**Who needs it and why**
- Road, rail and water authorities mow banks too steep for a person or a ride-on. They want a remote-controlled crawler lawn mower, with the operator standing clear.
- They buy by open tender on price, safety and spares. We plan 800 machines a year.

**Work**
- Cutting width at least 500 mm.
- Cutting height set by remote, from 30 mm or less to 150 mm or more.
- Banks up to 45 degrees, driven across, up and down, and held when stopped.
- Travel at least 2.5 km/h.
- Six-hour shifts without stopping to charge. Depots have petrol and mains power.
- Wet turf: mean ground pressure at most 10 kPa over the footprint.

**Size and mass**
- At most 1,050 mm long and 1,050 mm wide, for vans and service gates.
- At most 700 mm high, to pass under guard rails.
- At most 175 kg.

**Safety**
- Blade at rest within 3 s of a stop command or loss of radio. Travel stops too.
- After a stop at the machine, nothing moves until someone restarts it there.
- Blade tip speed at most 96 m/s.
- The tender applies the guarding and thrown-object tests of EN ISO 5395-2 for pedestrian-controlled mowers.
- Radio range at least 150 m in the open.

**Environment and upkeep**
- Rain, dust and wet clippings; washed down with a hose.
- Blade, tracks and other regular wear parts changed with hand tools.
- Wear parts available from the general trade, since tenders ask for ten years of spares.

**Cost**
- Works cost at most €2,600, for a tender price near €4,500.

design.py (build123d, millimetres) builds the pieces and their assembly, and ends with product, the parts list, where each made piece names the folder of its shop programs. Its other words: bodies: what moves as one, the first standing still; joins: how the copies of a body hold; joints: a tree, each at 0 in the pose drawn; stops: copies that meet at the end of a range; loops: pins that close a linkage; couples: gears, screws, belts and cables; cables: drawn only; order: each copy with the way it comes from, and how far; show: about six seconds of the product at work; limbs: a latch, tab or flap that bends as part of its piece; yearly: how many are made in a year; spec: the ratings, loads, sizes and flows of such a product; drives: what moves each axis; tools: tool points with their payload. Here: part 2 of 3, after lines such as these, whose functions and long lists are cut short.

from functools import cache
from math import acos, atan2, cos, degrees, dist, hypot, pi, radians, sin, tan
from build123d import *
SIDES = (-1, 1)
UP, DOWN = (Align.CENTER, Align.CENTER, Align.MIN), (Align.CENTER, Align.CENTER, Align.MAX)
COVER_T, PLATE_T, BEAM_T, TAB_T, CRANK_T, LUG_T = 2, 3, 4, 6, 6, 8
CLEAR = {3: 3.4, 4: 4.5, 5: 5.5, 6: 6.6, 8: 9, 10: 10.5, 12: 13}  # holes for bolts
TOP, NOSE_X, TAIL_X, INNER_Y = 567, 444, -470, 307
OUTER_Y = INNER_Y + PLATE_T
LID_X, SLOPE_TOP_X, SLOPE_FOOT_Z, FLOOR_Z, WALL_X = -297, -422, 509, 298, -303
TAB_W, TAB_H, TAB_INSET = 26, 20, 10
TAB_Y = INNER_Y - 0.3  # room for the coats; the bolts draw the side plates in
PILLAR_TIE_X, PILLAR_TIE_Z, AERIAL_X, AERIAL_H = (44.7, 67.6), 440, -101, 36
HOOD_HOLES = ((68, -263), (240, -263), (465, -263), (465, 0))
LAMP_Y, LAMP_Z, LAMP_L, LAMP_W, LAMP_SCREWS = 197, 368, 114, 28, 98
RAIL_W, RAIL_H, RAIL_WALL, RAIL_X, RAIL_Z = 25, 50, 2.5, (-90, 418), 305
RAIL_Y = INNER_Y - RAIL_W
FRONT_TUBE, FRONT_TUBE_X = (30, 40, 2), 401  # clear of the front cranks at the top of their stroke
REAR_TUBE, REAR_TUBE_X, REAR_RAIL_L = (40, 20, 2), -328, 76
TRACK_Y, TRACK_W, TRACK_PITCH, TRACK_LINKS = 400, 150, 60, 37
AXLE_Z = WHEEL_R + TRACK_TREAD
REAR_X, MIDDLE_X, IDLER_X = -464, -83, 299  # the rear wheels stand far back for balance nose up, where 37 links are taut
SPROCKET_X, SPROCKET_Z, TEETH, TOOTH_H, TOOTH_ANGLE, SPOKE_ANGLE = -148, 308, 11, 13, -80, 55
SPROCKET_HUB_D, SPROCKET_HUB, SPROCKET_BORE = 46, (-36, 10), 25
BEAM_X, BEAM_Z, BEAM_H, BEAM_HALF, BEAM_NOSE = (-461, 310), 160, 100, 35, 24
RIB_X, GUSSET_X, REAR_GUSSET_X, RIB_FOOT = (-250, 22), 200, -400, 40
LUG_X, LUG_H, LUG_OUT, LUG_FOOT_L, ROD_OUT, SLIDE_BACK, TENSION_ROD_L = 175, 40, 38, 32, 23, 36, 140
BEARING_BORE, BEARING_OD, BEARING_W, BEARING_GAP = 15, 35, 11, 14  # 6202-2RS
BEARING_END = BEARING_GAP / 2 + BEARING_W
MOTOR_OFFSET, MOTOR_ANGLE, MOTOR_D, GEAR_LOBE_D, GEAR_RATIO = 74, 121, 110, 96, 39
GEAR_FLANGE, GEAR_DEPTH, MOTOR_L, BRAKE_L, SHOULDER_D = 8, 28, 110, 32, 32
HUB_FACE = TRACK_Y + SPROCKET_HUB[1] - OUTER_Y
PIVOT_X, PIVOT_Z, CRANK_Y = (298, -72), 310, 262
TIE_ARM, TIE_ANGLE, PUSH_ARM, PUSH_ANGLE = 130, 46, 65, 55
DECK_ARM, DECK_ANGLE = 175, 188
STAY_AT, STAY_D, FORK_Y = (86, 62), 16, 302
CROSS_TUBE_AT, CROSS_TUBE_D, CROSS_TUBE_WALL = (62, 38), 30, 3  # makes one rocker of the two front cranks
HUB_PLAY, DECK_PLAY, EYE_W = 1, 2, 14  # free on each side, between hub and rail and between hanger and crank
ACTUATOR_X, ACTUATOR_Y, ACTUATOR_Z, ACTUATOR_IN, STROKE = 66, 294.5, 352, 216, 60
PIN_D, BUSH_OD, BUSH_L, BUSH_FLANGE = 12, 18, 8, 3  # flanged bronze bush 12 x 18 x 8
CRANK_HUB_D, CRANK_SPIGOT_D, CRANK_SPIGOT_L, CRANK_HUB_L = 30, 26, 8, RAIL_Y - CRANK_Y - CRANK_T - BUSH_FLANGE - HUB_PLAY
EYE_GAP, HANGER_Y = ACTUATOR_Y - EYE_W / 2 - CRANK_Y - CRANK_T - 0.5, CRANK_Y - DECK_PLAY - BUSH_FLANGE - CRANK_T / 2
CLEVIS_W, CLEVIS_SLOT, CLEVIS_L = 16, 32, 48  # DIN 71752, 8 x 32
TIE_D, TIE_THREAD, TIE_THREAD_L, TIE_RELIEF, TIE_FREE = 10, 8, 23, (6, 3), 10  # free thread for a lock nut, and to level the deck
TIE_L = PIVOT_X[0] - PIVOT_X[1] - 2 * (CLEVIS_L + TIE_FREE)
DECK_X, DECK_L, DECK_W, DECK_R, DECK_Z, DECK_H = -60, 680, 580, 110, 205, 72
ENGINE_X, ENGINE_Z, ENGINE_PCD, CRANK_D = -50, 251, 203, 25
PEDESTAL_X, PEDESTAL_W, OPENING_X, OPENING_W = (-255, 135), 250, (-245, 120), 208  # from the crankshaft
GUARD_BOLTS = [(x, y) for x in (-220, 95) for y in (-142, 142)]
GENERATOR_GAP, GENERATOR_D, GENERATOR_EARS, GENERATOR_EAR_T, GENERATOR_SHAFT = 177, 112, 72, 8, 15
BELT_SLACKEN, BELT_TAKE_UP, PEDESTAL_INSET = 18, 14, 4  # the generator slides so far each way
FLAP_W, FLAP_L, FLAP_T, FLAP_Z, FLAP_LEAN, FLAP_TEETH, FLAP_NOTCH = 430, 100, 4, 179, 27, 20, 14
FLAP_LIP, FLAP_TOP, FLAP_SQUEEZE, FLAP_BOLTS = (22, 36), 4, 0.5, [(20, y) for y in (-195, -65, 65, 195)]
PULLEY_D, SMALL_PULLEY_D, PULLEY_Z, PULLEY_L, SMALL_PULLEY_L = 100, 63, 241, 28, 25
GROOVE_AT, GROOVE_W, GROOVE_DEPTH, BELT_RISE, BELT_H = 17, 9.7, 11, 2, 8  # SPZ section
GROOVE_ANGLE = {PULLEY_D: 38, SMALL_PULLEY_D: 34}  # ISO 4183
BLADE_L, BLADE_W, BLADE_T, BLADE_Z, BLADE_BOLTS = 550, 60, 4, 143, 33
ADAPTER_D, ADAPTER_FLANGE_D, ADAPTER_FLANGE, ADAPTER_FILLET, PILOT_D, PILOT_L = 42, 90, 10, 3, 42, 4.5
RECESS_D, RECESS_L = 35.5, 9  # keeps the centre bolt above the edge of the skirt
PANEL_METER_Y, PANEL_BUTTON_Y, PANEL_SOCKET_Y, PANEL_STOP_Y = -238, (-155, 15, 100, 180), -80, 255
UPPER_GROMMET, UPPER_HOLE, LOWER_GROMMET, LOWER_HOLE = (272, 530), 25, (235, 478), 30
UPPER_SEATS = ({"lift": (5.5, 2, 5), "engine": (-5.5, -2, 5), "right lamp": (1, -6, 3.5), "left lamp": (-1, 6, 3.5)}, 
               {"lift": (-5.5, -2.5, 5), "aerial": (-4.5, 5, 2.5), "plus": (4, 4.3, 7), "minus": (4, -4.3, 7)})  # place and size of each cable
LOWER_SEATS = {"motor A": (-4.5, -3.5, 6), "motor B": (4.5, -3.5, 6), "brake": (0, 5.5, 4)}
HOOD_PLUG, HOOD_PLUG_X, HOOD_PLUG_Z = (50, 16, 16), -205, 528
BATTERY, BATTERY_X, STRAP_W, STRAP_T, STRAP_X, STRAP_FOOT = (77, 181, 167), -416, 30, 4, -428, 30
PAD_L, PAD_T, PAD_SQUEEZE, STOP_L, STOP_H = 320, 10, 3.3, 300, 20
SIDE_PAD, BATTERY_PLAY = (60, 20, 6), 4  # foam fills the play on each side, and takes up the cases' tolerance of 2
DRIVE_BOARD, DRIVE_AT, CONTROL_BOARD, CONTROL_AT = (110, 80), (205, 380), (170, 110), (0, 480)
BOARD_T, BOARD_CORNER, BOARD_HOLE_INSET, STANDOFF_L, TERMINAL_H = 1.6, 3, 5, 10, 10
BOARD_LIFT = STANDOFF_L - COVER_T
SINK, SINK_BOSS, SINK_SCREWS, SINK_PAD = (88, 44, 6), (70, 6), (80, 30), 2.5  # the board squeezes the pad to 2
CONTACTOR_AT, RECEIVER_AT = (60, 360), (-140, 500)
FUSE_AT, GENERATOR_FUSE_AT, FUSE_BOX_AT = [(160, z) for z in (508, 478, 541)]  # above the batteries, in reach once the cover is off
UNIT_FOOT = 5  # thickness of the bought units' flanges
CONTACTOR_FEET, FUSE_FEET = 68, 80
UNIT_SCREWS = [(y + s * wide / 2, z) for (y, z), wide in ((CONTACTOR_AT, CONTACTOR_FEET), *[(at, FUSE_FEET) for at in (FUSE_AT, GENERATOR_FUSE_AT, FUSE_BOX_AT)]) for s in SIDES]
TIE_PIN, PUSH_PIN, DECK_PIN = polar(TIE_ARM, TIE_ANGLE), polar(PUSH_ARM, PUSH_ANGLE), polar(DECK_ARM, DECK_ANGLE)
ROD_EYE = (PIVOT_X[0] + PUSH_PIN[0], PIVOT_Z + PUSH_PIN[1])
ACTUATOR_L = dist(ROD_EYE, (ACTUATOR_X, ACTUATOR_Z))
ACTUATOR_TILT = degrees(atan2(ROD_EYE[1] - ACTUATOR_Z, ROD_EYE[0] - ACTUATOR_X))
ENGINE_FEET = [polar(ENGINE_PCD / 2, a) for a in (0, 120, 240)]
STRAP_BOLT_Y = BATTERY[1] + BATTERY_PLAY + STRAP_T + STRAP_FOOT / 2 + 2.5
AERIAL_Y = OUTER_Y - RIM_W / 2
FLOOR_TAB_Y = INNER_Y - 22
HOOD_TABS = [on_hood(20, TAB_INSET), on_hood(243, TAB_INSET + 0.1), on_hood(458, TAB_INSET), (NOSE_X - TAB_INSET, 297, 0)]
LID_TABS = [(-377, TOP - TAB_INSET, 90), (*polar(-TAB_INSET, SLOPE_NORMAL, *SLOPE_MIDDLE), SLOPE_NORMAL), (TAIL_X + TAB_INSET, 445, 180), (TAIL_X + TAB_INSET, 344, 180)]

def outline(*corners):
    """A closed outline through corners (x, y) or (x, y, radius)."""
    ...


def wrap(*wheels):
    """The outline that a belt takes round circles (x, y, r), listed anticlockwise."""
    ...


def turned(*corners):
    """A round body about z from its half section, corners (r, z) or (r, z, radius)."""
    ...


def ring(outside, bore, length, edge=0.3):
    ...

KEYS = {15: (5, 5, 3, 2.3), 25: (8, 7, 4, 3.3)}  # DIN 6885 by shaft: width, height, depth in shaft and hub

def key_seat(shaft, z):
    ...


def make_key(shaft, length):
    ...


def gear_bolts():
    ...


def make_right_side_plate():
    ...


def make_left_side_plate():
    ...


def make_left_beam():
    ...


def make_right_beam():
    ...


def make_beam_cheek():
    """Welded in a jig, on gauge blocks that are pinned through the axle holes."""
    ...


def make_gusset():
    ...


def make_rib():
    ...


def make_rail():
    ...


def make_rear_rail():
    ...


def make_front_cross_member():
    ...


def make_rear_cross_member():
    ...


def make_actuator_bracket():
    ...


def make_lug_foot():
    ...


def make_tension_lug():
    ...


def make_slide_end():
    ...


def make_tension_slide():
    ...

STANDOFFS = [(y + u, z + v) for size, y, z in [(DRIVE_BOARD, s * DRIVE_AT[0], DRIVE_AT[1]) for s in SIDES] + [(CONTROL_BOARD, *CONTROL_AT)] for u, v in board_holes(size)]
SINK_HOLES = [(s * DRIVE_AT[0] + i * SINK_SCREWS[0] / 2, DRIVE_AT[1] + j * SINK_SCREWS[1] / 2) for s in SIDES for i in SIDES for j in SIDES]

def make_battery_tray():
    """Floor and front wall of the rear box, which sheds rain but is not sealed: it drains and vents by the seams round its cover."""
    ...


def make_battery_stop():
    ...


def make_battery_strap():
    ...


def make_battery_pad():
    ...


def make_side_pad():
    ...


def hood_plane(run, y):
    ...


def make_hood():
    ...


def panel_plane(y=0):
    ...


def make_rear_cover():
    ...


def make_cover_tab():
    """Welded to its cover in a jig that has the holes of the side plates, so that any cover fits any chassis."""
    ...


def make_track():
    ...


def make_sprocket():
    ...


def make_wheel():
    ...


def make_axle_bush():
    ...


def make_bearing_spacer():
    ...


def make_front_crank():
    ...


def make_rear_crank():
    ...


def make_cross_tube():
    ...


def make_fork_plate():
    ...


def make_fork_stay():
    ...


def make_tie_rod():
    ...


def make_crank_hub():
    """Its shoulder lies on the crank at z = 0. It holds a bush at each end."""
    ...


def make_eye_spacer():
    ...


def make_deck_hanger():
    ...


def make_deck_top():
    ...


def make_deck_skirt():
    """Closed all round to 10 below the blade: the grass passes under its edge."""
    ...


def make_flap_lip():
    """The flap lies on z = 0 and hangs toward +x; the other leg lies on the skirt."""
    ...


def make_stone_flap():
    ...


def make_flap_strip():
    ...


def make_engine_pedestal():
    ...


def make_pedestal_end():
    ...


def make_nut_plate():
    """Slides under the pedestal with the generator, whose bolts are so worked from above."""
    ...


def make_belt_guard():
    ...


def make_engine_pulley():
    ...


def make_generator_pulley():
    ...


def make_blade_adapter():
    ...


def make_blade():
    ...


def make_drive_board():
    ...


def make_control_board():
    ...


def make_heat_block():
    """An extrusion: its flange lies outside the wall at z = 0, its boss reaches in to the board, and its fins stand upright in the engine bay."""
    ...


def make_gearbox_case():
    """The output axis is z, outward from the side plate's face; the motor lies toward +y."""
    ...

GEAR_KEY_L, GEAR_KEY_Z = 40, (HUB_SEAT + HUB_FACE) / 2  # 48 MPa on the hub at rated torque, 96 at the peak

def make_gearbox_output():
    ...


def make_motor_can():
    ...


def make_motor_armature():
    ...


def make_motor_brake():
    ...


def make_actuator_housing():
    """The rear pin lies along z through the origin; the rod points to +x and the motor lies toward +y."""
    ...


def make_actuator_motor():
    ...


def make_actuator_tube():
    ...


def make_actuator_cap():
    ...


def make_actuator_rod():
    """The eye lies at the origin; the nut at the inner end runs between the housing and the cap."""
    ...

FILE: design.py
SOLENOID_ANGLE, SOLENOID_R, SOLENOID_Z = 215, 112, (66, 118)


def make_engine_block():
    """The crankshaft is z, from the mounting face; the cylinder points to +x."""
    with BuildPart() as block:
        add(turned((0, -6), (30, -6), (30, 0), (84, 0), (94, 22, 6), (94, 50), (98, 50), (98, 60), (86, 60), (80, 140), (0, 140)))
        with BuildSketch():
            for foot in ENGINE_FEET:
                add(wrap((0, 0, 45), (*foot, 13)))
        extrude(amount=22)
        add(turned((60, 120), (100, 126), (100, SHROUD_Z[0]), (86, SHROUD_Z[0]), (86, 140), (60, 140)))  # fan casing
        with Locations((125, 0, 88)):
            Box(130, 76, 70)
        with Locations((138, 0, 122)):  # air duct over the cylinder
            Box(96, 110, SHROUD_Z[0] - 122, align=UP)
        with Locations((0, 0, 58)), PolarLocations(88, 7, 258, 63):  # ribs
            Box(20, 4, 70, align=UP)
        with BuildSketch(Plane.YZ):
            with Locations((0, 88)):
                RectangleRounded(128, 96, 16)
        fin = extrude(amount=3, mode=Mode.PRIVATE)
        with Locations(*[(x, 0, 0) for x in range(72, 190, 9)]):
            add(fin)
        with BuildSketch(Plane.YZ.offset(190)):  # head and rocker cover
            with Locations((0, 88)):
                RectangleRounded(92, 84, 18)
        extrude(amount=46, taper=6)
        with Locations((180, 0, 95)):  # exhaust and inlet ports
            Cylinder(14, 140, rotation=(90, 0, 0))
        with Locations((0, -118, 28)):  # oil filler boss
            Box(36, 84, 30, align=UP)
        with Locations((0, 0, SOLENOID_Z[0])), PolarLocations(SOLENOID_R, 1, SOLENOID_ANGLE):  # the flywheel brake's solenoid on its bracket
            Cylinder(18, SOLENOID_Z[1] - SOLENOID_Z[0], align=UP)
            Box(40, 24, SOLENOID_Z[1] - SOLENOID_Z[0], align=(Align.MAX, Align.CENTER, Align.MIN))
        with Locations((0, 0, -6)):
            Cylinder(15.05, 146, align=UP, mode=Mode.SUBTRACT)
        with Locations(*ENGINE_FEET):
            Cylinder(4, 22, align=UP, mode=Mode.SUBTRACT)  # tapped M8
    return block.part


CRANK_END, CRANK_KEY_L, CRANK_KEY_Z = -80, 50, -42


def make_crankshaft():
    shoulder = PULLEY_Z - ENGINE_Z
    with BuildPart() as shaft:
        add(turned((5, CRANK_END), (CRANK_D / 2 - 1, CRANK_END), (CRANK_D / 2, CRANK_END + 1), (CRANK_D / 2, shoulder), (20, shoulder), (20, -6.1), (15, -6.1), (15, 140.1),
                   (24, 140.1), (24, 150), (82, 150), (82, 185), (0, 185), (0, CRANK_END + 38), (5, CRANK_END + 38)))
        add(key_seat(CRANK_D, CRANK_KEY_Z) * make_key(CRANK_D, CRANK_KEY_L), mode=Mode.SUBTRACT)
    return shaft.part


SHROUD_Z, TANK_Z, RECOIL_Z, FILLER_AT = (174, 212), 120, 262, (-98, 103)


def shroud_plan():
    return outline((-148, -126, 70), (40, -126, 90), (190, -62, 30), (190, 62, 30), (40, 134, 90), (-148, 134, 42))


def make_engine_shroud():
    with BuildPart() as shroud:
        extrude(Plane.XY.offset(SHROUD_Z[0]) * shroud_plan(), SHROUD_Z[1] - SHROUD_Z[0])
        fillet(shroud.faces().sort_by(Axis.Z)[-1].edges(), 24)
        with Locations((0, 0, SHROUD_Z[0])):  # the flywheel's room
            Cylinder(86, 20, align=UP, mode=Mode.SUBTRACT)
    return shroud.part


def make_fuel_tank():
    with BuildPart() as tank:
        with BuildSketch(Plane.XY.offset(SHROUD_Z[0])):
            add(shroud_plan())
            Circle(102, mode=Mode.SUBTRACT)
            with Locations((-24, 0)):
                Rectangle(400, 400, align=(Align.MIN, Align.CENTER), mode=Mode.SUBTRACT)
        extrude(amount=TANK_Z - SHROUD_Z[0])
    return tank.part


def make_recoil_starter():
    with BuildPart() as recoil:
        add(turned((0, SHROUD_Z[1]), (97, SHROUD_Z[1]), (96, SHROUD_Z[1] + 8), (90, SHROUD_Z[1] + 10), (80, RECOIL_Z - 3, 10), (32, RECOIL_Z), (31, RECOIL_Z - 1), (0, RECOIL_Z - 1)))
        with BuildSketch(Plane.XY.offset(RECOIL_Z + 1)):  # air slots
            with PolarLocations(56, 24):
                SlotOverall(34, 5)
        extrude(amount=-9, mode=Mode.SUBTRACT)
        with BuildSketch(Plane.XY.offset(SHROUD_Z[1] + 14)):
            with PolarLocations(89, 24):
                Rectangle(14, 10)
        extrude(amount=22, mode=Mode.SUBTRACT)
        with Locations((-20, -75, SHROUD_Z[1])):  # the rope's outlet
            Box(70, 26, 44, align=UP)
    return recoil.part


def make_starter_handle():
    with BuildPart() as handle:
        extrude(Plane.XY.offset(SHROUD_Z[1] + 26) * outline((-55, -84), (-55, -66), (-84, -62, 8), (-88, -12, 7), (-108, -12, 9), (-112, -66, 60), (-104, -122, 9), (-84, -120, 7), (-82, -88, 8)), 20)
        fillet(handle.faces().filter_by(Plane.XY).edges().filter_by(lambda e: e.center().X < -55.1), 4)
    return handle.part


def make_fuel_cap():
    with BuildPart() as cap:
        add(turned((0, SHROUD_Z[1]), (22, SHROUD_Z[1]), (22, 244), (31, 244), (30, 272, 4), (0, 274)))
        with Locations((0, 0, 244)), PolarLocations(32, 16):
            Cylinder(2.5, 22, align=UP, mode=Mode.SUBTRACT)
    return cap.part


def make_dipstick():
    with BuildPart() as stick:
        add(turned((0, 0), (15, 0), (15, 12), (11, 14), (11, 92), (16, 94), (16, 108, 3), (0, 108)))
        with Locations((0, 0, 107)):
            Box(7, 28, 14, align=UP)
    return stick.part


def make_silencer():
    with BuildPart() as silencer:
        with Locations((198, -112, 100)):
            Box(104, 84, 96)
        fillet(silencer.edges(), 8)
        with Locations((198, -112, 148)):
            Cylinder(21, 8, align=UP)
        with Locations(Location((170, -154, 112), (90, 0, 0)), Location((170, -154, 72), (90, 0, 0))):  # the guard's screws
            Cylinder(5, 4, align=UP)
    return silencer.part


def make_air_cleaner():
    with BuildPart() as cleaner:
        with Locations((185, 115, 92)):
            Box(120, 90, 92)
        fillet(cleaner.edges(), 14)
    return cleaner.part


GENERATOR_H, GENERATOR_KEY_L, GENERATOR_KEY_Z = 112, 16, -22
GENERATOR_END = PULLEY_Z - ENGINE_Z - SMALL_PULLEY_L + 1
GENERATOR_STUDS = {name: (-22, y, GENERATOR_H + 10) for name, y in (("plus", 12), ("minus", -12))}


def make_generator_stator():
    r = GENERATOR_D / 2
    with BuildPart() as stator:
        add(turned((10.05, 0), (r, 0), (r, GENERATOR_H, 6), (0, GENERATOR_H), (0, GENERATOR_H - 8), (r - 14, GENERATOR_H - 8), (r - 14, 14), (10.05, 14)))
        with BuildSketch():
            SlotCenterToCenter(2 * GENERATOR_EARS, 26, rotation=90)
            Circle(r - 2, mode=Mode.SUBTRACT)
            with GridLocations(0, 2 * GENERATOR_EARS, 1, 2):
                Circle(CLEAR[8] / 2, mode=Mode.SUBTRACT)
        extrude(amount=GENERATOR_EAR_T)
        with Locations(*GENERATOR_STUDS.values()):
            Cylinder(3, 10, align=DOWN)
        with Locations((0, 0, 22)), PolarLocations(r, 20):  # cooling grooves
            Box(6, 5, GENERATOR_H - 44, align=UP, mode=Mode.SUBTRACT)
    return stator.part


def make_generator_rotor():
    shoulder, end, r = PULLEY_Z - ENGINE_Z, GENERATOR_END, GENERATOR_SHAFT / 2
    with BuildPart() as rotor:
        add(turned((3, end), (r - 0.5, end), (r, end + 0.5), (r, shoulder), (10, shoulder), (10, 14.1), (GENERATOR_D / 2 - 15, 14.1),
                   (GENERATOR_D / 2 - 15, GENERATOR_H - 8.1), (0, GENERATOR_H - 8.1), (0, end + 18), (3, end + 18)))
        add(key_seat(GENERATOR_SHAFT, GENERATOR_KEY_Z) * make_key(GENERATOR_SHAFT, GENERATOR_KEY_L), mode=Mode.SUBTRACT)
    return rotor.part


def make_v_belt():
    r1, r2, height = PULLEY_D / 2, SMALL_PULLEY_D / 2, BELT_H
    path = wrap((0, 0, r1), (-GENERATOR_GAP, 0, r2)).wire()
    low = GROOVE_W / 2 - height * tan(radians(GROOVE_ANGLE[PULLEY_D] / 2))
    with BuildPart() as belt:
        with BuildSketch(Plane.XZ):
            Polygon((r1 + BELT_RISE, -GROOVE_W / 2), (r1 + BELT_RISE, GROOVE_W / 2), (r1 + BELT_RISE - height, low), (r1 + BELT_RISE - height, -low), align=None)
        sweep(path=path)
    return belt.part


BATTERY_POLES = [(26, s * 76, BATTERY[2] + 3) for s in SIDES]


def make_battery():
    with BuildPart() as battery:
        Box(*BATTERY, align=UP)
        fillet(battery.edges().filter_by(Axis.Z), 4)
        with Locations(*BATTERY_POLES):
            Cylinder(7, 4, align=DOWN)
    return battery.part


CONTACTOR_STUDS, CONTACTOR_COIL = [(s * 12, 47, 24) for s in SIDES], (0, -32, 24)


def make_contactor():
    with BuildPart() as contactor:
        with BuildSketch():
            SlotOverall(84, 22)
            with GridLocations(CONTACTOR_FEET, 0, 2, 1):
                Circle(CLEAR[5] / 2, mode=Mode.SUBTRACT)
        extrude(amount=UNIT_FOOT)
        with Locations((0, -10, 22.5)):
            Cylinder(21, 44, rotation=(90, 0, 0))
        with Locations((0, 22, 24)):
            Box(44, 20, 40)
        with Locations(*CONTACTOR_STUDS):
            Cylinder(3, 16, rotation=(90, 0, 0), align=UP)
    return contactor.part


FUSE_STUDS = [(s * 16, 0, 28) for s in SIDES]


def fuse_foot():
    with BuildPart() as foot:
        with BuildSketch():
            RectangleRounded(FUSE_FEET + 16, 26, 5)
            with GridLocations(FUSE_FEET, 0, 2, 1):
                Circle(CLEAR[5] / 2, mode=Mode.SUBTRACT)
        extrude(amount=UNIT_FOOT)
    return foot.part


def make_fuse():
    with BuildPart() as fuse:
        add(fuse_foot())
        Box(54, 24, 16, align=UP)
        Box(16, 14, 23, align=UP)
        with Locations(*FUSE_STUDS):
            Cylinder(3, 13, align=DOWN)
    return fuse.part


FUSE_BOX_STUD, FUSE_WAYS = (0, -11, 26), {name: (x, 12, 22) for name, x in (("control", -12), ("socket", 12))}


def make_fuse_box():
    with BuildPart() as box:
        add(fuse_foot())
        Box(56, 34, 15, align=UP)
        with Locations(*[(x, 1, 15) for x, _, _ in FUSE_WAYS.values()]):  # the fuses
            Box(5, 12, 9, align=UP)
        with Locations(*FUSE_WAYS.values()):  # 6.3 blades
            Box(6.3, 0.8, 8, align=DOWN)
        with Locations(FUSE_BOX_STUD):
            Cylinder(2.5, 12, align=DOWN)
    return box.part


def make_hood_plug():
    with BuildPart() as plug:
        Box(*HOOD_PLUG)
        fillet(plug.edges().filter_by(Axis.X), 3)
        with Locations((4, 0, -HOOD_PLUG[2] / 2)):  # latch
            Box(18, 7, 3, align=DOWN)
    return plug.part


def make_receiver():
    with BuildPart() as receiver:
        Box(47, 26, 15, align=UP)
        fillet(receiver.edges().filter_by(Axis.Z), 2)
    return receiver.part


def make_voltmeter():
    with BuildPart() as meter:
        Box(48, 29, 4, align=UP)
        chamfer(meter.faces().sort_by(Axis.Z)[-1].edges(), 1)
        Box(45.2, 26.2, 20, align=DOWN)
        with Locations((0, 0, 4)):
            Box(38, 18, 0.6, align=DOWN, mode=Mode.SUBTRACT)
        with BuildSketch(Plane.XZ):  # spring catches behind the panel
            for s in SIDES:
                Polygon(*[(22 * s, -COVER_T), (22 * s, -9), (23.3 * s, -COVER_T)][::s], align=None)
        extrude(amount=4, both=True)
    return meter.part


def make_push_button():
    return turned((0, 2.3), (6, 2.3), (6, 1.5), (6.2, 1.5), (6.2, 2), (8.2, 2), (9, 1.2), (9, 0), (8, 0), (8, -15), (7, -15), (7, -26), (4, -26), (4, -33), (0, -33))


def make_charging_socket():
    return turned((0, 3), (9.5, 3, 1), (9.5, 0), (8, 0), (8, -12), (5, -12), (5, -18), (0, -18))


def make_aerial():
    return turned((0, AERIAL_H), (1.8, AERIAL_H, 1.5), (2.2, 3), (5.5, 2), (5.5, 0), (4, 0), (4, -7), (2, -7), (2, -11), (0, -11))


def make_socket_cap():
    return turned((0, 6), (11, 6, 2), (11, 0), (9.2, 0), (9.2, 3), (0, 3))


def make_tie_mount():
    """Its arrow head stands on the sheet's face at z = 0."""
    side = [(0.6, 4.5), (2.9, 0.1), (2.1, 0.1), (0.7, 2.6), (0.7, -0.3), (2.3, -0.3), (2.3, -COVER_T - 0.1), (4.5, -COVER_T - 0.1), (4.5, -COVER_T - 1.6)]
    with BuildPart() as mount:
        extrude(Plane.XZ * outline(*side, *[(-x, z) for x, z in side[::-1]]), 0.75, both=True)
    return mount.part


def make_pillar_tie():
    """Round the window's pillar, whose outer face lies at y = 0, and the actuator's cable behind it."""
    half, deep = (PILLAR_TIE_X[1] - PILLAR_TIE_X[0]) / 2, OUTER_Y - ACTUATOR_Y + 3
    with BuildPart() as tie:
        with BuildSketch():
            add(outline((-half - 1, -1, 1), (half + 1, -1, 1), (half + 1, PLATE_T + 1, 2), (0, deep + 4, 5), (-half - 1, deep - 3, 5)))
            add(outline((-half, 0), (half, 0), (half, PLATE_T + 0.5, 1), (-0.3, deep + 2.7, 4), (-half, deep - 3.6, 4)), mode=Mode.SUBTRACT)
            with Locations((-half - 3, 2)):
                Rectangle(4.5, 6)
        extrude(amount=1.8, both=True)
    return tie.part


PANEL_NUTS = {8: (10, 2, 0.75), 16: (19, 2.5, 1), 22: (27, 3, 1.5)}  # flats, height, pitch


def make_panel_nut(d):
    with BuildPart() as nut:
        with BuildSketch():
            RegularPolygon(PANEL_NUTS[d][0] / 2, 6, major_radius=False)
            Circle(d / 2, mode=Mode.SUBTRACT)
        extrude(amount=PANEL_NUTS[d][1])
    return nut.part


def make_stop_button_body():
    with BuildPart() as body:
        add(turned((0, 5), (14, 5, 1.2), (14, 0), (11, 0), (11, -13), (0, -13)))
        with Locations((0, 0, -13)):
            Box(14, 16, 30, align=DOWN)  # contact block
    return body.part


def make_stop_button_head():
    return turned((0, 5), (8, 5), (8, 9), (12.5, 9, 1), (12.5, 16, 5), (0, 18))


def make_lamp_base():
    with BuildPart() as base:
        with BuildSketch():
            SlotOverall(LAMP_L, LAMP_W)
            with GridLocations(LAMP_SCREWS, 0, 2, 1):
                Circle(CLEAR[4] / 2, mode=Mode.SUBTRACT)
        extrude(amount=UNIT_FOOT)
        with Locations((0, 0, UNIT_FOOT)), GridLocations(13, 0, 6, 1):  # LEDs
            Cylinder(4, 3, align=UP)
    return base.part


def make_lamp_lens():
    with BuildPart() as lens:
        with BuildSketch(Plane.XY.offset(UNIT_FOOT)):
            RectangleRounded(LAMP_SCREWS - 10, LAMP_W - 4, 7)
        extrude(amount=7)
        fillet(lens.faces().sort_by(Axis.Z)[-1].edges(), 3)
        with Locations((0, 0, UNIT_FOOT)), GridLocations(13, 0, 6, 1):
            Cylinder(4.5, 4, align=UP, mode=Mode.SUBTRACT)
    return lens.part


def make_thermal_pad():
    with BuildPart() as pad:
        Box(SINK_BOSS[0], SINK[1], SINK_PAD, align=UP)
    return pad.part


def make_grommet(hole, seats):
    r, flange = hole / 2, hole / 2 + 1.4
    with BuildPart() as grommet:
        add(turned((0, 2), (flange, 2, 0.8), (flange, 0), (r, 0), (r, -COVER_T), (flange, -COVER_T), (flange, -COVER_T - 2, 0.8), (0, -COVER_T - 2)))
        for u, v, d in seats.values():
            with Locations((u, v)):
                Hole(d / 2)
    return grommet.part


# Standard parts

PITCH = {3: 0.5, 4: 0.7, 5: 0.8, 6: 1, 8: 1.25, 10: 1.5, 12: 1.75}
FLANGED = {5: (8, 5.4, 11.8), 6: (10, 6.6, 14.2), 8: (13, 8.1, 18), 10: (15, 9.2, 22)}  # DIN 6921 and 6923: flats, head, flange
NUTS = {4: (7, 3.2), 8: (13, 4), 12: (18, 10.8)}  # ISO 4032; M8 is thin, ISO 4035
LOCK_NUTS = {4: 5, 12: 14.4}
PAN_HEADS = {3: (5.6, 2.4), 4: (8, 3.1)}  # ISO 7045
PINS = {8: (14, 3, 2.5, 3.5), 12: (20, 4, 3.2, 5.5)}  # ISO 2341 B: head, its height, cross hole, end
WASHERS = {8: (16, 8.4, 1.6), 12: (24, 13, 2.5)}  # ISO 7089
HARD_WASHER, PULLEY_WASHER = (35, 13, 5), (21, 8.4, 4)  # DIN 6340 and 7349


def hexagon(flats, height):
    with BuildPart() as head:
        with BuildSketch():
            RegularPolygon(flats / 2, 6, major_radius=False)
        extrude(amount=height)
        Cone(0.475 * flats + 1.732 * height, 0.475 * flats, height, align=UP, mode=Mode.INTERSECT)
    return head.part


def shank(d, length):
    return turned((0, 0), (d / 2, 0), (d / 2, 0.6 - length), (d / 2 - 0.6, -length), (0, -length))


def flanged_head(d, height):
    flats, _, flange = FLANGED[d]
    with BuildPart() as head:
        add(hexagon(flats, height))
        add(turned((0, 0), (flange / 2, 0), (flange / 2, 0.16 * d), (flats / 2 - 0.1, 0.32 * d), (0, 0.32 * d)))
    return head.part


@cache
def make_flange_bolt(d, length):
    with BuildPart() as bolt:
        add(flanged_head(d, FLANGED[d][1]))
        add(shank(d, length))
    return bolt.part


@cache
def make_flange_nut(d):
    with BuildPart() as nut:
        add(flanged_head(d, d))
        Hole(d / 2)
    return nut.part


@cache
def make_nut(d):
    with BuildPart() as nut:
        add(hexagon(*NUTS[d]))
        Hole(d / 2)
    return nut.part


@cache
def make_pan_screw(d, length):
    head, high = PAN_HEADS[d]
    with BuildPart() as screw:
        add(turned((0, 0), (head / 2, 0), (head / 2, high, 0.55 * high), (0, high)))
        add(shank(d, length))
        with Locations((0, 0, high)), PolarLocations(0, 2, 0, 180):
            Box(0.55 * head, 0.2 * d, high, mode=Mode.SUBTRACT)
    return screw.part


@cache
def make_clevis_pin(d, length):
    head, high, hole, end = PINS[d]
    with BuildPart() as pin:
        add(turned((0, high), (head / 2 - 1, high), (head / 2, high - 1), (head / 2, 0), (d / 2, 0), (d / 2, 2 - length), (d / 2 - 0.8, -length), (0, -length)))
        with Locations((0, 0, end - length)):
            Cylinder(hole / 2, 2 * d, rotation=(0, 90, 0), mode=Mode.SUBTRACT)
    return pin.part


@cache
def make_r_clip(pin):
    """DIN 11024, as it sits on a pin along z; its loop lies toward -x."""
    d, length = (2.5, 45) if pin > 10 else (2, 41)
    grip, loop, bend, y = (pin + d) / 2 + 0.05, 2.4 * d, 2 * d, 3.2 * d
    x = ((grip + bend) ** 2 - y ** 2) ** 0.5
    back = -x - ((bend + loop) ** 2 - (y - loop) ** 2) ** 0.5
    f, g = loop / (loop + bend), grip / (grip + bend)
    tip = min(length + back - loop - d / 2, pin + 3)
    with BuildPart() as clip:
        with BuildLine() as wire:
            Line((tip, 0), (back, 0))
            a = TangentArc((back, 0), (back + f * (-x - back), loop + f * (y - loop)), tangent=(-1, 0))
            b = TangentArc(a @ 1, (-g * x, g * y), tangent=a % 1)
            c = TangentArc(b @ 1, (g * x, g * y), tangent=b % 1)
            TangentArc(c @ 1, (x + 0.77 * bend, y - 0.64 * bend), tangent=c % 1)
        with BuildSketch(Plane((tip, 0, 0), z_dir=(-1, 0, 0))):
            Circle(d / 2)
        sweep(path=wire.line)
    return clip.part


def make_bronze_bush():
    b, r, end = PIN_D / 2 + 0.02, (BUSH_OD + 0.04) / 2, BUSH_FLANGE - BUSH_L  # s7 outside, for an H7 seat
    return turned((b, BUSH_FLANGE), (12, BUSH_FLANGE), (12, 0), (r, 0), (r, end + 0.4), (r - 0.4, end), (b, end))


def make_clevis():
    """The pin lies along z through the origin; the thread points to +x."""
    half = CLEVIS_W / 2
    with BuildPart() as clevis:
        extrude(outline((-10, -half, 6), (CLEVIS_SLOT + 4, -half), (CLEVIS_SLOT + 4, half), (-10, half, 6)), half, both=True)
        with BuildSketch(Plane.YZ.offset(CLEVIS_SLOT)):
            Circle(7)
        extrude(amount=CLEVIS_L - CLEVIS_SLOT)
        Box(2 * CLEVIS_SLOT, CLEVIS_W, half, mode=Mode.SUBTRACT)
        with BuildSketch(Plane.YZ.offset(CLEVIS_SLOT)):  # tapped M8
            Circle(4)
        extrude(amount=CLEVIS_L, mode=Mode.SUBTRACT)
        Hole(8.05 / 2)
    return clevis.part


def make_lock_nut(d):
    r, high = 0.47 * NUTS[d][0], LOCK_NUTS[d]
    with BuildPart() as nut:
        add(hexagon(*NUTS[d]))
        add(turned((0, 0), (r, 0), (r, high, d / 8), (0, high)))
        Hole(d / 2)
    return nut.part


def make_washer(outside, bore, thickness):
    return ring(outside, bore, thickness, 0)


def make_tension_rod():
    return shank(12, TENSION_ROD_L)


def make_standoff():
    return ring(4.2, 3, STANDOFF_L, 0)


RACE_D = 21.4


def make_inner_ring():
    return ring(RACE_D, BEARING_BORE, BEARING_W, 0)


def make_outer_ring():
    return ring(BEARING_OD, RACE_D + 0.5, BEARING_W)


# Places

def across(side, y, x, z, turn=0, way=1):
    """At y from the middle plane, with z pointing outward (way -1: inward) and x raised by turn from forward."""
    return Plane((x, side * y, z), x_dir=(cos(radians(turn)), 0, sin(radians(turn))), z_dir=(0, side * way, 0)).location


def upright(side, y, x, z, t=0, turn=0):
    """For a plate drawn as seen from the right, t thick outward of y."""
    return across(side, y + t * (side > 0), x, z, turn, -side)


def on_shelf(side, x):
    """In the corner between a beam's top and the side plate."""
    return Plane((x, side * OUTER_Y, BEAM_Z), x_dir=(0, side, 0), z_dir=(side, 0, 0)).location


def under_shelf(side, x):
    """In the corner between a beam's top and its cheek."""
    return Plane((x, side * (TRACK_Y - BEAM_HALF), BEAM_Z - BEAM_T), x_dir=(0, -side, 0), z_dir=(side, 0, 0)).location


def along_side(side, x, z):
    return Plane((x, side * (RAIL_Y + RAIL_W / 2), z), x_dir=(0, 1, 0), z_dir=(1, 0, 0)).location


def on_wall(y, z, lift=0):
    return Plane((WALL_X - COVER_T - lift, y, z), x_dir=(0, -1, 0), z_dir=(-1, 0, 0)).location


def on_deck(x, y, z, turn=0):
    return Location((ENGINE_X + x, y, z), (0, 0, turn))


def on_beam(side, face, x):
    """On the outer (face 1) or inner side of a beam at the height of the axles, with z away from it."""
    return across(side, TRACK_Y + face * BEAM_HALF, x, AXLE_Z, way=face)


FLIP, ALONG_X = Rotation(180, 0, 0), Rotation(0, 90, 0)
UNDER_RIBS = [under_shelf(s, x) for s in SIDES for x in RIB_X]  # gussets that carry each rib's foot on to the cheek
REAR_GUSSETS = [place(s, REAR_GUSSET_X) for s in SIDES for place in (on_shelf, under_shelf)]  # by the rear wheel, where the track runs too low for a rib
BEAM_FACES = [(s, face) for s in SIDES for face in (1, -1)]
WHEEL_X = (REAR_X, MIDDLE_X, IDLER_X)
AXLES = [across(s, TRACK_Y, x, AXLE_Z) for s in SIDES for x in WHEEL_X]
AXLE_ENDS = [BEAM_HALF + BEAM_T * (x == IDLER_X) for s in SIDES for x in WHEEL_X]
BEARINGS = [axle * Pos(Z=z) for axle in AXLES for z in (-BEARING_END, BEARING_GAP / 2)]
GEARBOXES = [across(s, OUTER_Y, SPROCKET_X, SPROCKET_Z, MOTOR_ANGLE + 90 * s) for s in SIDES]
MOTORS = [at * Pos(0, MOTOR_OFFSET, -GEAR_DEPTH) for at in GEARBOXES]
OUTPUTS = [across(s, OUTER_Y, SPROCKET_X, SPROCKET_Z, TOOTH_ANGLE) for s in SIDES]
SLIDE_END_X = IDLER_X - SLIDE_BACK - LUG_T / 2
RODS = [on_beam(s, face, 0) * Pos(Z=ROD_OUT) * ALONG_X for s, face in BEAM_FACES]
PIVOTS = [(s, x, PIVOT_Z) for s in SIDES for x in PIVOT_X]
CRANK_HUBS = [across(s, CRANK_Y + CRANK_T, x, z) for s, x, z in PIVOTS]
PIVOT_GRIP = OUTER_Y - RAIL_Y + HUB_PLAY + CRANK_HUB_L + CRANK_SPIGOT_L + 2 * BUSH_FLANGE
DECK_PINS = [(s, x + DECK_PIN[0], z + DECK_PIN[1]) for s, x, z in PIVOTS]
TIE_PINS = [(s, x + TIE_PIN[0], z + TIE_PIN[1]) for s, x, z in PIVOTS]
TIE_Y = CRANK_Y + CRANK_T / 2
CLEVISES = [upright(s, TIE_Y, x, z, turn=180 * (x > PIVOT_X[0])) for s, x, z in TIE_PINS]
TIE_HEADS = [across(s, TIE_Y, x, z, 180, 1 if x > PIVOT_X[0] else -1) * Pos(Z=CLEVIS_W / 2) for s, x, z in TIE_PINS]
PIVOT_HEADS = [across(s, OUTER_Y, x, z, 60) for s, x, z in PIVOTS]
DECK_HEADS = [across(s, HANGER_Y - CRANK_T / 2, x, z, DECK_ANGLE + 18, -1) for s, x, z in DECK_PINS]
TAIL_HEADS = [across(s, OUTER_Y, ACTUATOR_X, ACTUATOR_Z) for s in SIDES]
EYE_HEADS = [across(s, FORK_Y + BEAM_T, *ROD_EYE, PUSH_ANGLE) for s in SIDES]
PIVOT_PIN_L, DECK_PIN_L, TIE_PIN_L, TAIL_PIN_L, EYE_PIN_L = 65, 28, 24, 40, 55
ACTUATORS = [upright(s, ACTUATOR_Y, ACTUATOR_X, ACTUATOR_Z, turn=ACTUATOR_TILT) for s in SIDES]
ENGINE, GENERATOR = on_deck(0, 0, ENGINE_Z), on_deck(-GENERATOR_GAP, 0, ENGINE_Z)
DIPSTICK_AT = (0, -143, 58)
TABS = [(s, *tab) for cover in (HOOD_TABS, LID_TABS) for s in SIDES for tab in cover]
TRAY_Z = FLOOR_Z + COVER_T

FLOOR_TABS = [Location((TAIL_X + TAB_INSET, s * FLOOR_TAB_Y, TRAY_Z), (0, 0, 90)) for s in SIDES]
STRAP_BOLTS = [Pos(STRAP_X, s * STRAP_BOLT_Y, TRAY_Z) for s in SIDES]
BATTERIES = [Pos(BATTERY_X, s * BATTERY[1] / 2, TRAY_Z) for s in SIDES]
BATTERY_STOPS = [Plane((BATTERY_X + s * (BATTERY[0] / 2 + BATTERY_PLAY), 0, TRAY_Z + STOP_H / 2), x_dir=(0, 1, 0), z_dir=(s, 0, 0)).location for s in SIDES]
SIDE_PADS = [at * Pos(X=s * BATTERY[1] / 2) for at in BATTERY_STOPS for s in SIDES] + [across(s, BATTERY[1] + BATTERY_PLAY, STRAP_X, TRAY_Z + BATTERY[2] / 2, 90) for s in SIDES]
DRIVE_BOARDS = [on_wall(s * DRIVE_AT[0], DRIVE_AT[1], BOARD_LIFT) for s in SIDES]
SINKS = [at * Pos(Z=-STANDOFF_L) for at in DRIVE_BOARDS]
UPPER_GROMMETS, LOWER_GROMMETS = [[on_wall(s * y, z) for s in SIDES] for y, z in (UPPER_GROMMET, LOWER_GROMMET)]
HOOD_PLUG_AT = Pos(HOOD_PLUG_X, HOOD_PLUG[1] / 2 - INNER_Y, HOOD_PLUG_Z)
LAMPS = [Plane((NOSE_X, s * LAMP_Y, LAMP_Z), x_dir=(0, 1, 0), z_dir=(1, 0, 0)).location for s in SIDES]
LAMP_HOLES = [at * Pos(X=s * LAMP_SCREWS / 2) for at in LAMPS for s in SIDES]
BEHIND_SHEET = Pos(Z=-COVER_T) * FLIP
FLAP = Plane((DECK_X - DECK_L / 2 - BEAM_T, 0, FLAP_Z), x_dir=(-sin(radians(FLAP_LEAN)), 0, -cos(radians(FLAP_LEAN))), z_dir=(-cos(radians(FLAP_LEAN)), 0, sin(radians(FLAP_LEAN)))).location
RECESS_Z = BLADE_Z + BLADE_T - PILOT_L + RECESS_L
AERIAL = Pos(AERIAL_X, AERIAL_Y, TOP)
TIE_MOUNTS = [hood_plane(run, y) for run, y in HOOD_HOLES] + [Plane((NOSE_X, 0, LAMP_Z + 30), z_dir=(1, 0, 0))]
START_Y = PANEL_BUTTON_Y[2]


def cross_hole(d, length):
    return Pos(Z=PINS[d][3] - length)


def washers_under(heads, d, depth, number):
    return [head * Pos(Z=-depth - (k + 1) * WASHERS[d][2]) for head in heads for k in range(number)]


if __name__ == "__main__":
    assembly = Compound(children=[
        upright(-1, INNER_Y, 0, 0) * make_right_side_plate(),  # Right side plate-1
        upright(1, INNER_Y, 0, 0) * make_left_side_plate(),  # Left side plate-1
        Pos(Y=-TRACK_Y) * make_right_beam(),  # Right beam-1
        Pos(Y=TRACK_Y) * make_left_beam(),  # Left beam-1
        *[upright(s, TRACK_Y - BEAM_HALF, 0, 0, BEAM_T) * make_beam_cheek() for s in SIDES],  # Beam cheek
        *[at * make_gusset() for at in [on_shelf(s, GUSSET_X) for s in SIDES] + UNDER_RIBS + REAR_GUSSETS],  # Gusset
        *[on_shelf(s, x) * make_rib() for s in SIDES for x in RIB_X],  # Rib
        *[along_side(s, sum(RAIL_X) / 2, RAIL_Z) * make_rail() for s in SIDES],  # Rail
        *[along_side(s, REAR_TUBE_X + (REAR_TUBE[0] + REAR_RAIL_L) / 2, FLOOR_Z - RAIL_H / 2) * make_rear_rail() for s in SIDES],  # Rear rail
        upright(1, 0, FRONT_TUBE_X, RAIL_Z) * make_front_cross_member(),  # Front cross member-1
        upright(1, 0, REAR_TUBE_X, FLOOR_Z - REAR_TUBE[1] / 2) * make_rear_cross_member(),  # Rear cross member-1
        *[upright(s, RAIL_Y - BEAM_T, ACTUATOR_X, ACTUATOR_Z, BEAM_T) * make_actuator_bracket() for s in SIDES],  # Actuator bracket
        *[on_beam(s, face, LUG_X) * make_lug_foot() for s, face in BEAM_FACES],  # Lug foot
        *[on_beam(s, face, LUG_X) * Rot(0, -90, 0) * make_tension_lug() for s, face in BEAM_FACES],  # Tension lug
        Pos() * make_battery_tray(),  # Battery tray-1
        *[at * make_battery_stop() for at in BATTERY_STOPS],  # Battery stop
        Pos() * make_hood(),  # Hood-1
        Pos() * make_rear_cover(),  # Rear cover-1
        *[at * make_cover_tab() for at in [across(s, TAB_Y, x, z, out - 90 * s, -1) for s, x, z, out in TABS] + FLOOR_TABS],  # Cover tab
        *[at * make_flange_bolt(6, 10) for at in [across(s, OUTER_Y, x, z) for s, x, z, out in TABS] + [at * BEHIND_SHEET for at in FLOOR_TABS]],  # Cover bolt

        *[upright(s, TRACK_Y, 0, 0) * make_track() for s in SIDES],  # Track
        *[at * make_wheel() for at in AXLES],  # Wheel
        *[at * make_inner_ring() for at in BEARINGS],  # Bearing inner ring
        *[at * make_outer_ring() for at in BEARINGS],  # Bearing outer ring
        *[at * Pos(Z=-BEARING_GAP / 2) * make_bearing_spacer() for at in AXLES],  # Bearing spacer
        *[at * turn * Pos(Z=BEARING_END) * make_axle_bush() for at in AXLES for turn in (FLIP, Pos())],  # Axle bush
        *[at * Pos(Z=end) * make_flange_bolt(10, 90) for at, end in zip(AXLES, AXLE_ENDS)],  # Axle bolt
        *[at * FLIP * Pos(Z=end) * make_flange_nut(10) for at, end in zip(AXLES, AXLE_ENDS)],  # Axle nut
        *[on_beam(s, face, IDLER_X) * make_tension_slide() for s, face in BEAM_FACES],  # Tension slide
        *[on_beam(s, face, SLIDE_END_X) * Rot(0, -90, 0) * make_slide_end() for s, face in BEAM_FACES],  # Slide end
        *[at * Pos(Z=IDLER_X - SLIDE_BACK + 4) * make_tension_rod() for at in RODS],  # Tension rod
        *[at * Pos(Z=LUG_X + LUG_T / 2) * make_nut(12) for at in RODS],  # Tension nut
        *[at * Pos(Z=LUG_X - LUG_T / 2) * FLIP * make_nut(12) for at in RODS],  # Tension lock nut
        *[at * make_gearbox_case() for at in GEARBOXES],  # Gearbox case
        *[at * make_gearbox_output() for at in OUTPUTS],  # Gearbox output
        *[at * make_motor_can() for at in MOTORS],  # Motor can
        *[at * make_motor_armature() for at in MOTORS],  # Motor armature
        *[at * Pos(Z=-MOTOR_L) * make_motor_brake() for at in MOTORS],  # Motor brake
        *[across(s, OUTER_Y + GEAR_FLANGE, *at) * make_flange_bolt(8, 25) for s in SIDES for at in gear_bolts()],  # Gearbox bolt
        *[across(s, INNER_Y, *at, way=-1) * make_flange_nut(8) for s in SIDES for at in gear_bolts()],  # Gearbox nut
        *[at * key_seat(SPROCKET_BORE, GEAR_KEY_Z) * make_key(SPROCKET_BORE, GEAR_KEY_L) for at in OUTPUTS],  # Sprocket key
        *[at * Pos(Z=TRACK_Y - OUTER_Y) * make_sprocket() for at in OUTPUTS],  # Sprocket
        *[at * Pos(Z=HUB_FACE) * make_washer(*HARD_WASHER) for at in OUTPUTS],  # Sprocket washer
        *[at * Pos(Z=HUB_FACE + HARD_WASHER[2]) * make_lock_nut(12) for at in OUTPUTS],  # Sprocket nut

        *[upright(s, CRANK_Y, PIVOT_X[0], PIVOT_Z, CRANK_T) * make_front_crank() for s in SIDES],  # Front crank
        *[upright(s, CRANK_Y, PIVOT_X[1], PIVOT_Z, CRANK_T) * make_rear_crank() for s in SIDES],  # Rear crank
        across(-1, CRANK_Y, PIVOT_X[0] + CROSS_TUBE_AT[0], PIVOT_Z + CROSS_TUBE_AT[1], way=-1) * make_cross_tube(),  # Cross tube-1
        *[across(s, CRANK_Y + CRANK_T, PIVOT_X[0] + STAY_AT[0], PIVOT_Z + STAY_AT[1]) * make_fork_stay() for s in SIDES],  # Fork stay
        *[upright(s, FORK_Y, PIVOT_X[0], PIVOT_Z, BEAM_T) * make_fork_plate() for s in SIDES],  # Fork plate
        *[at * make_crank_hub() for at in CRANK_HUBS],  # Crank hub
        *[at * end * make_bronze_bush() for at in CRANK_HUBS for end in (Pos(Z=CRANK_HUB_L), FLIP * Pos(Z=CRANK_SPIGOT_L))],  # Crank bush
        *[at * make_clevis_pin(PIN_D, PIVOT_PIN_L) for at in PIVOT_HEADS],  # Pivot pin
        *[at * make_washer(*WASHERS[PIN_D]) for at in washers_under(PIVOT_HEADS, PIN_D, PIVOT_GRIP, 2)],  # Pivot washer
        *[at * cross_hole(PIN_D, PIVOT_PIN_L) * make_r_clip(PIN_D) for at in PIVOT_HEADS],  # Pivot clip
        *[at * make_clevis_pin(PIN_D, DECK_PIN_L) for at in DECK_HEADS],  # Deck pin
        *[at * make_washer(*WASHERS[PIN_D]) for at in washers_under(DECK_HEADS, PIN_D, 2 * CRANK_T + BUSH_FLANGE + DECK_PLAY, 1)],  # Deck washer
        *[at * cross_hole(PIN_D, DECK_PIN_L) * make_r_clip(PIN_D) for at in DECK_HEADS],  # Deck clip
        *[at * make_clevis() for at in CLEVISES],  # Clevis
        *[at * Pos(X=CLEVIS_L + TIE_FREE + TIE_L / 2) * ALONG_X * make_tie_rod() for at in CLEVISES[1::2]],  # Tie rod
        *[at * Pos(X=CLEVIS_L) * ALONG_X * make_nut(TIE_THREAD) for at in CLEVISES],  # Tie nut
        *[at * make_clevis_pin(8, TIE_PIN_L) for at in TIE_HEADS],  # Tie pin
        *[at * make_washer(*WASHERS[8]) for at in washers_under(TIE_HEADS, 8, CLEVIS_W, 2)],  # Tie washer
        *[at * cross_hole(8, TIE_PIN_L) * make_r_clip(8) for at in TIE_HEADS],  # Tie clip
        *[at * make_actuator_housing() for at in ACTUATORS],  # Actuator housing
        *[at * make_actuator_motor() for at in ACTUATORS],  # Actuator motor
        *[at * make_actuator_tube() for at in ACTUATORS],  # Actuator tube
        *[at * make_actuator_cap() for at in ACTUATORS],  # Actuator cap
        *[at * Pos(X=ACTUATOR_L) * make_actuator_rod() for at in ACTUATORS],  # Actuator rod
        *[at * make_clevis_pin(8, TAIL_PIN_L) for at in TAIL_HEADS],  # Actuator pin
        *[at * make_washer(*WASHERS[8]) for at in washers_under(TAIL_HEADS, 8, OUTER_Y - RAIL_Y + BEAM_T, 2)],  # Actuator washer
        *[at * cross_hole(8, TAIL_PIN_L) * make_r_clip(8) for at in TAIL_HEADS],  # Actuator clip
        *[across(s, CRANK_Y + CRANK_T, *ROD_EYE) * make_eye_spacer() for s in SIDES],  # Eye spacer
        *[at * make_clevis_pin(8, EYE_PIN_L) for at in EYE_HEADS],  # Eye pin
        *[at * make_washer(*WASHERS[8]) for at in washers_under(EYE_HEADS, 8, FORK_Y + BEAM_T - CRANK_Y, 3)],  # Eye washer
        *[at * cross_hole(8, EYE_PIN_L) * make_r_clip(8) for at in EYE_HEADS],  # Eye clip

        on_deck(0, 0, DECK_Z - PLATE_T) * make_deck_top(),  # Deck top-1
        *[Location((DECK_X, 0, DECK_Z - DECK_H), (0, 0, turn)) * make_deck_skirt() for turn in (0, 180)],  # Deck skirt
        ENGINE * make_engine_pedestal(),  # Engine pedestal-1
        *[on_deck(x - s * (PEDESTAL_INSET + PLATE_T / 2), 0, DECK_Z, 90) * Rot(X=90) * make_pedestal_end() for s, x in zip(SIDES, PEDESTAL_X)],  # Pedestal end
        FLAP * make_flap_lip(),  # Flap lip-1
        FLAP * make_stone_flap(),  # Stone flap-1
        FLAP * Pos(Z=FLAP_T - FLAP_SQUEEZE) * make_flap_strip(),  # Flap strip-1
        *[FLAP * Pos(*at, FLAP_T - FLAP_SQUEEZE + PLATE_T) * make_flange_bolt(6, 12) for at in FLAP_BOLTS],  # Flap bolt
        *[across(s, HANGER_Y, x, z, *((0, -s) if x > 0 else (180, s))) * make_deck_hanger() for s, x, z in DECK_PINS],  # Deck hanger
        *[across(s, HANGER_Y + CRANK_T / 2, x, z) * make_bronze_bush() for s, x, z in DECK_PINS],  # Hanger bush
        on_deck(0, 0, DECK_Z - PLATE_T - COVER_T) * make_belt_guard(),  # Belt guard-1
        *[on_deck(*at, DECK_Z) * make_flange_bolt(6, 12) for at in GUARD_BOLTS],  # Guard bolt
        *[on_deck(*at, DECK_Z - PLATE_T) * BEHIND_SHEET * make_flange_nut(6) for at in GUARD_BOLTS],  # Guard nut
        ENGINE * make_engine_block(),  # Engine block-1
        ENGINE * make_crankshaft(),  # Crankshaft-1
        ENGINE * make_engine_shroud(),  # Engine shroud-1
        ENGINE * make_fuel_tank(),  # Fuel tank-1
        ENGINE * make_recoil_starter(),  # Recoil starter-1
        ENGINE * make_starter_handle(),  # Starter handle-1
        ENGINE * Pos(*FILLER_AT) * make_fuel_cap(),  # Fuel cap-1
        ENGINE * Pos(*DIPSTICK_AT) * make_dipstick(),  # Dipstick-1
        ENGINE * make_silencer(),  # Silencer-1
        ENGINE * make_air_cleaner(),  # Air cleaner-1
        *[ENGINE * Pos(*at, -BEAM_T) * FLIP * make_flange_bolt(8, 20) for at in ENGINE_FEET],  # Engine bolt
        GENERATOR * make_generator_stator(),  # Generator stator-1
        GENERATOR * make_generator_rotor(),  # Generator rotor-1
        *[GENERATOR * Pos(0, s * GENERATOR_EARS, GENERATOR_EAR_T) * make_flange_bolt(8, 20) for s in SIDES],  # Generator bolt
        GENERATOR * Pos(Z=-BEAM_T - LUG_T) * make_nut_plate(),  # Nut plate-1
        GENERATOR * key_seat(GENERATOR_SHAFT, GENERATOR_KEY_Z) * make_key(GENERATOR_SHAFT, GENERATOR_KEY_L),  # Generator key-1
        on_deck(-GENERATOR_GAP, 0, PULLEY_Z) * make_generator_pulley(),  # Generator pulley-1
        on_deck(-GENERATOR_GAP, 0, PULLEY_Z - SMALL_PULLEY_L) * FLIP * make_washer(*PULLEY_WASHER),  # Pulley washer-1
        on_deck(-GENERATOR_GAP, 0, PULLEY_Z - SMALL_PULLEY_L - PULLEY_WASHER[2]) * FLIP * make_flange_bolt(6, 20),  # Pulley bolt-1
        ENGINE * key_seat(CRANK_D, CRANK_KEY_Z) * make_key(CRANK_D, CRANK_KEY_L),  # Crankshaft key-1
        on_deck(0, 0, PULLEY_Z) * make_engine_pulley(),  # Engine pulley-1
        on_deck(0, 0, PULLEY_Z - GROOVE_AT) * make_v_belt(),  # V-belt-1
        on_deck(0, 0, BLADE_Z + BLADE_T) * make_blade_adapter(),  # Blade adapter-1
        on_deck(0, 0, BLADE_Z, 90) * make_blade(),  # Blade-1
        *[on_deck(0, s * BLADE_BOLTS, BLADE_Z) * FLIP * make_flange_bolt(8, 16) for s in SIDES],  # Blade bolt
        on_deck(0, 0, RECESS_Z) * FLIP * make_washer(*HARD_WASHER),  # Centre washer-1
        on_deck(0, 0, RECESS_Z - HARD_WASHER[2]) * FLIP * make_flange_bolt(10, 50),  # Centre bolt-1

        *[on_wall(*at, -COVER_T) * make_standoff() for at in STANDOFFS],  # Standoff
        *[at * make_heat_block() for at in SINKS],  # Heat block
        *[on_wall(*at) * make_pan_screw(3, 8) for at in SINK_HOLES],  # Heat block screw
        *[at * Pos(Z=COVER_T + SINK_BOSS[1]) * make_thermal_pad() for at in SINKS],  # Thermal pad
        *[at * make_drive_board() for at in DRIVE_BOARDS],  # Drive board
        on_wall(*CONTROL_AT, BOARD_LIFT) * make_control_board(),  # Control board-1
        *[on_wall(*at, BOARD_LIFT + BOARD_T) * make_pan_screw(3, 8) for at in STANDOFFS],  # Board screw
        on_wall(*CONTACTOR_AT) * make_contactor(),  # Contactor-1
        on_wall(*FUSE_AT) * make_fuse(),  # Fuse-1
        on_wall(*FUSE_BOX_AT) * make_fuse_box(),  # Fuse box-1
        on_wall(*GENERATOR_FUSE_AT) * make_fuse(),  # Generator fuse-1
        *[on_wall(*at) * BEHIND_SHEET * make_flange_bolt(5, 16) for at in UNIT_SCREWS],  # Unit bolt
        *[on_wall(*at, UNIT_FOOT) * make_flange_nut(5) for at in UNIT_SCREWS],  # Unit nut
        on_wall(*RECEIVER_AT) * make_receiver(),  # Receiver-1
        AERIAL * make_aerial(),  # Aerial-1
        AERIAL * Pos(Z=-PLATE_T) * FLIP * make_panel_nut(8),  # Aerial nut-1
        UPPER_GROMMETS[0] * make_grommet(UPPER_HOLE, UPPER_SEATS[0]),  # Right grommet-1
        UPPER_GROMMETS[1] * make_grommet(UPPER_HOLE, UPPER_SEATS[1]),  # Left grommet-1
        *[at * make_grommet(LOWER_HOLE, LOWER_SEATS) for at in LOWER_GROMMETS],  # Lower grommet
        HOOD_PLUG_AT * make_hood_plug(),  # Hood plug-1
        *[at * make_battery() for at in BATTERIES],  # Battery
        Pos(STRAP_X, 0, TRAY_Z + BATTERY[2]) * make_battery_pad(),  # Battery pad-1
        *[at * make_side_pad() for at in SIDE_PADS],  # Side pad
        Pos(STRAP_X, 0, TRAY_Z) * make_battery_strap(),  # Battery strap-1
        *[at * Pos(Z=STRAP_T) * make_flange_bolt(6, 16) for at in STRAP_BOLTS],  # Strap bolt
        *[at * BEHIND_SHEET * make_flange_nut(6) for at in STRAP_BOLTS],  # Strap nut
        panel_plane(PANEL_METER_Y).location * make_voltmeter(),  # Voltmeter-1
        *[panel_plane(y).location * make_push_button() for y in PANEL_BUTTON_Y if y != START_Y],  # Push button
        panel_plane(START_Y).location * make_push_button(),  # Start button-1
        panel_plane(PANEL_SOCKET_Y).location * make_charging_socket(),  # Charging socket-1
        panel_plane(PANEL_SOCKET_Y).location * make_socket_cap(),  # Socket cap-1
        *[panel_plane(y).location * BEHIND_SHEET * make_panel_nut(16) for y in (*PANEL_BUTTON_Y, PANEL_SOCKET_Y)],  # Panel nut
        panel_plane(PANEL_STOP_Y).location * make_stop_button_body(),  # Stop button body-1
        panel_plane(PANEL_STOP_Y).location * make_stop_button_head(),  # Stop button head-1
        panel_plane(PANEL_STOP_Y).location * BEHIND_SHEET * make_panel_nut(22),  # Stop button nut-1
        *[at * make_lamp_base() for at in LAMPS],  # Lamp
        *[at * make_lamp_lens() for at in LAMPS],  # Lamp lens
        *[at * Pos(Z=UNIT_FOOT) * make_pan_screw(4, 16) for at in LAMP_HOLES],  # Lamp screw
        *[at * BEHIND_SHEET * make_lock_nut(4) for at in LAMP_HOLES],  # Lamp nut
        *[at.location * make_tie_mount() for at in TIE_MOUNTS],  # Tie mount
        *[Location((sum(PILLAR_TIE_X) / 2, s * OUTER_Y, PILLAR_TIE_Z), (90 + 90 * s, 0, 0)) * make_pillar_tie() for s in SIDES],  # Pillar tie
    ])


# Parts list

STEEL, RED, ZINC, YELLOW_ZINC, BLACK = "mild steel S235", "#d8231f paint", "zinc steel", "#b89a4a zinc steel", "#1c1c1e paint"
HAND = ("right", "left")


def made(*names, material=STEEL, finish=RED, **more):
    return {name: {"folder": name.lower().replace(" ", "_"), "material": material, "finish": finish, **more} for name in names}


def bought(name, material, finish, grams, *threads, **more):
    return {"bought": name, "material": material, "finish": finish, "grams": grams, **({"threads": list(threads)} if threads else {}), **more}


def thread(male, d, start, end, pitch=None):
    """From start to end: points, or heights on z."""
    return {"male": male, "d": d, "pitch": pitch or PITCH[d], **{key: list(at) if isinstance(at, tuple) else [0, 0, at] for key, at in (("from", start), ("to", end))}}


def flange_bolt(d, length, finish=YELLOW_ZINC):
    return bought(f"serrated hex flange bolt M{d} x {length}, class 8.8, zinc plated, DIN 6921", "steel, class 8.8", finish, round(0.0062 * d * d * (length + 22), 1),
                  thread(True, d, 0 if length <= 25 else 2 * d + 6 - length, -length))


def flange_nut(d, finish=YELLOW_ZINC):
    return bought(f"serrated flange nut M{d}, class 8, zinc plated, DIN 6923", "steel, class 8", finish, round(0.013 * d ** 3, 1), thread(False, d, 0, d))


def clevis_pin(d, length, finish=ZINC):
    return bought(f"clevis pin ISO2341 B {d} x {length}, {PINS[d][2]} mm cross hole, zinc-plated", "free-cutting steel", finish, round(0.0062 * d * d * (length + 10), 1))


def panel_nut(d):
    flats, height, pitch = PANEL_NUTS[d]
    return bought(f"thin panel nut M{d}x{pitch}, hexagon {flats}, {height} thick, brass", "brass", "nickel", round(0.01 * d * d, 1), thread(False, d, 0, height, pitch))


def parallel_key(shaft, length):
    w, h = KEYS[shaft][:2]
    return bought(f"parallel key DIN6885 A {w} x {h} x {length}, steel C45", "steel C45", "bright steel", round(0.0075 * w * h * length, 1))


GEAR_MOTOR = f"brushed gear motor 24 V 550 W 3200 rpm, with {GEAR_RATIO}:1 gearbox and 4 N m spring brake"
ACTUATOR = f"electric linear actuator 24 V, 1500 N, 6 mm/s, stroke {STROKE}, self-locking, with end switches"
PETROL_ENGINE = "vertical-shaft petrol engine 196 cc, 3.6 kW, recoil start, with a 5 N m spring flywheel brake and stop switch held off by a 24 V 10 W solenoid"
ALTERNATOR = "generator 28 V 1500 W, fan-cooled, with its rectifier and temperature-compensated regulator"
STOP_BUTTON = "emergency stop button 22 mm, twist release, 1 NC, 10 A"
BEARING = "BEARING 6202 2RS, sealed ball bearing 15 x 35 x 11"
LAMP = "LED lamp 24 V 3 W, IP67"
BIG_CLIP = bought("R-clip 2.5 mm, for 9 to 13 mm pin, DIN11024, zinc-plated", "spring steel", ZINC, 4.1, flexible=True)
SMALL_CLIP = bought("R-clip 2 mm, for 8 to 10 mm pin, DIN11024, zinc-plated", "spring steel", ZINC, 2.3, flexible=True)
CLAMP_WASHER = bought("hardened washer DIN 6340 M12, 35 x 5, 350 HV", "steel, 350 HV", ZINC, 33)
BUSH = bought("flanged sintered bush 12 x 18 x 8, flange 24 x 3", "sintered bronze SINT-A50, oil-soaked", "bronze", 11)
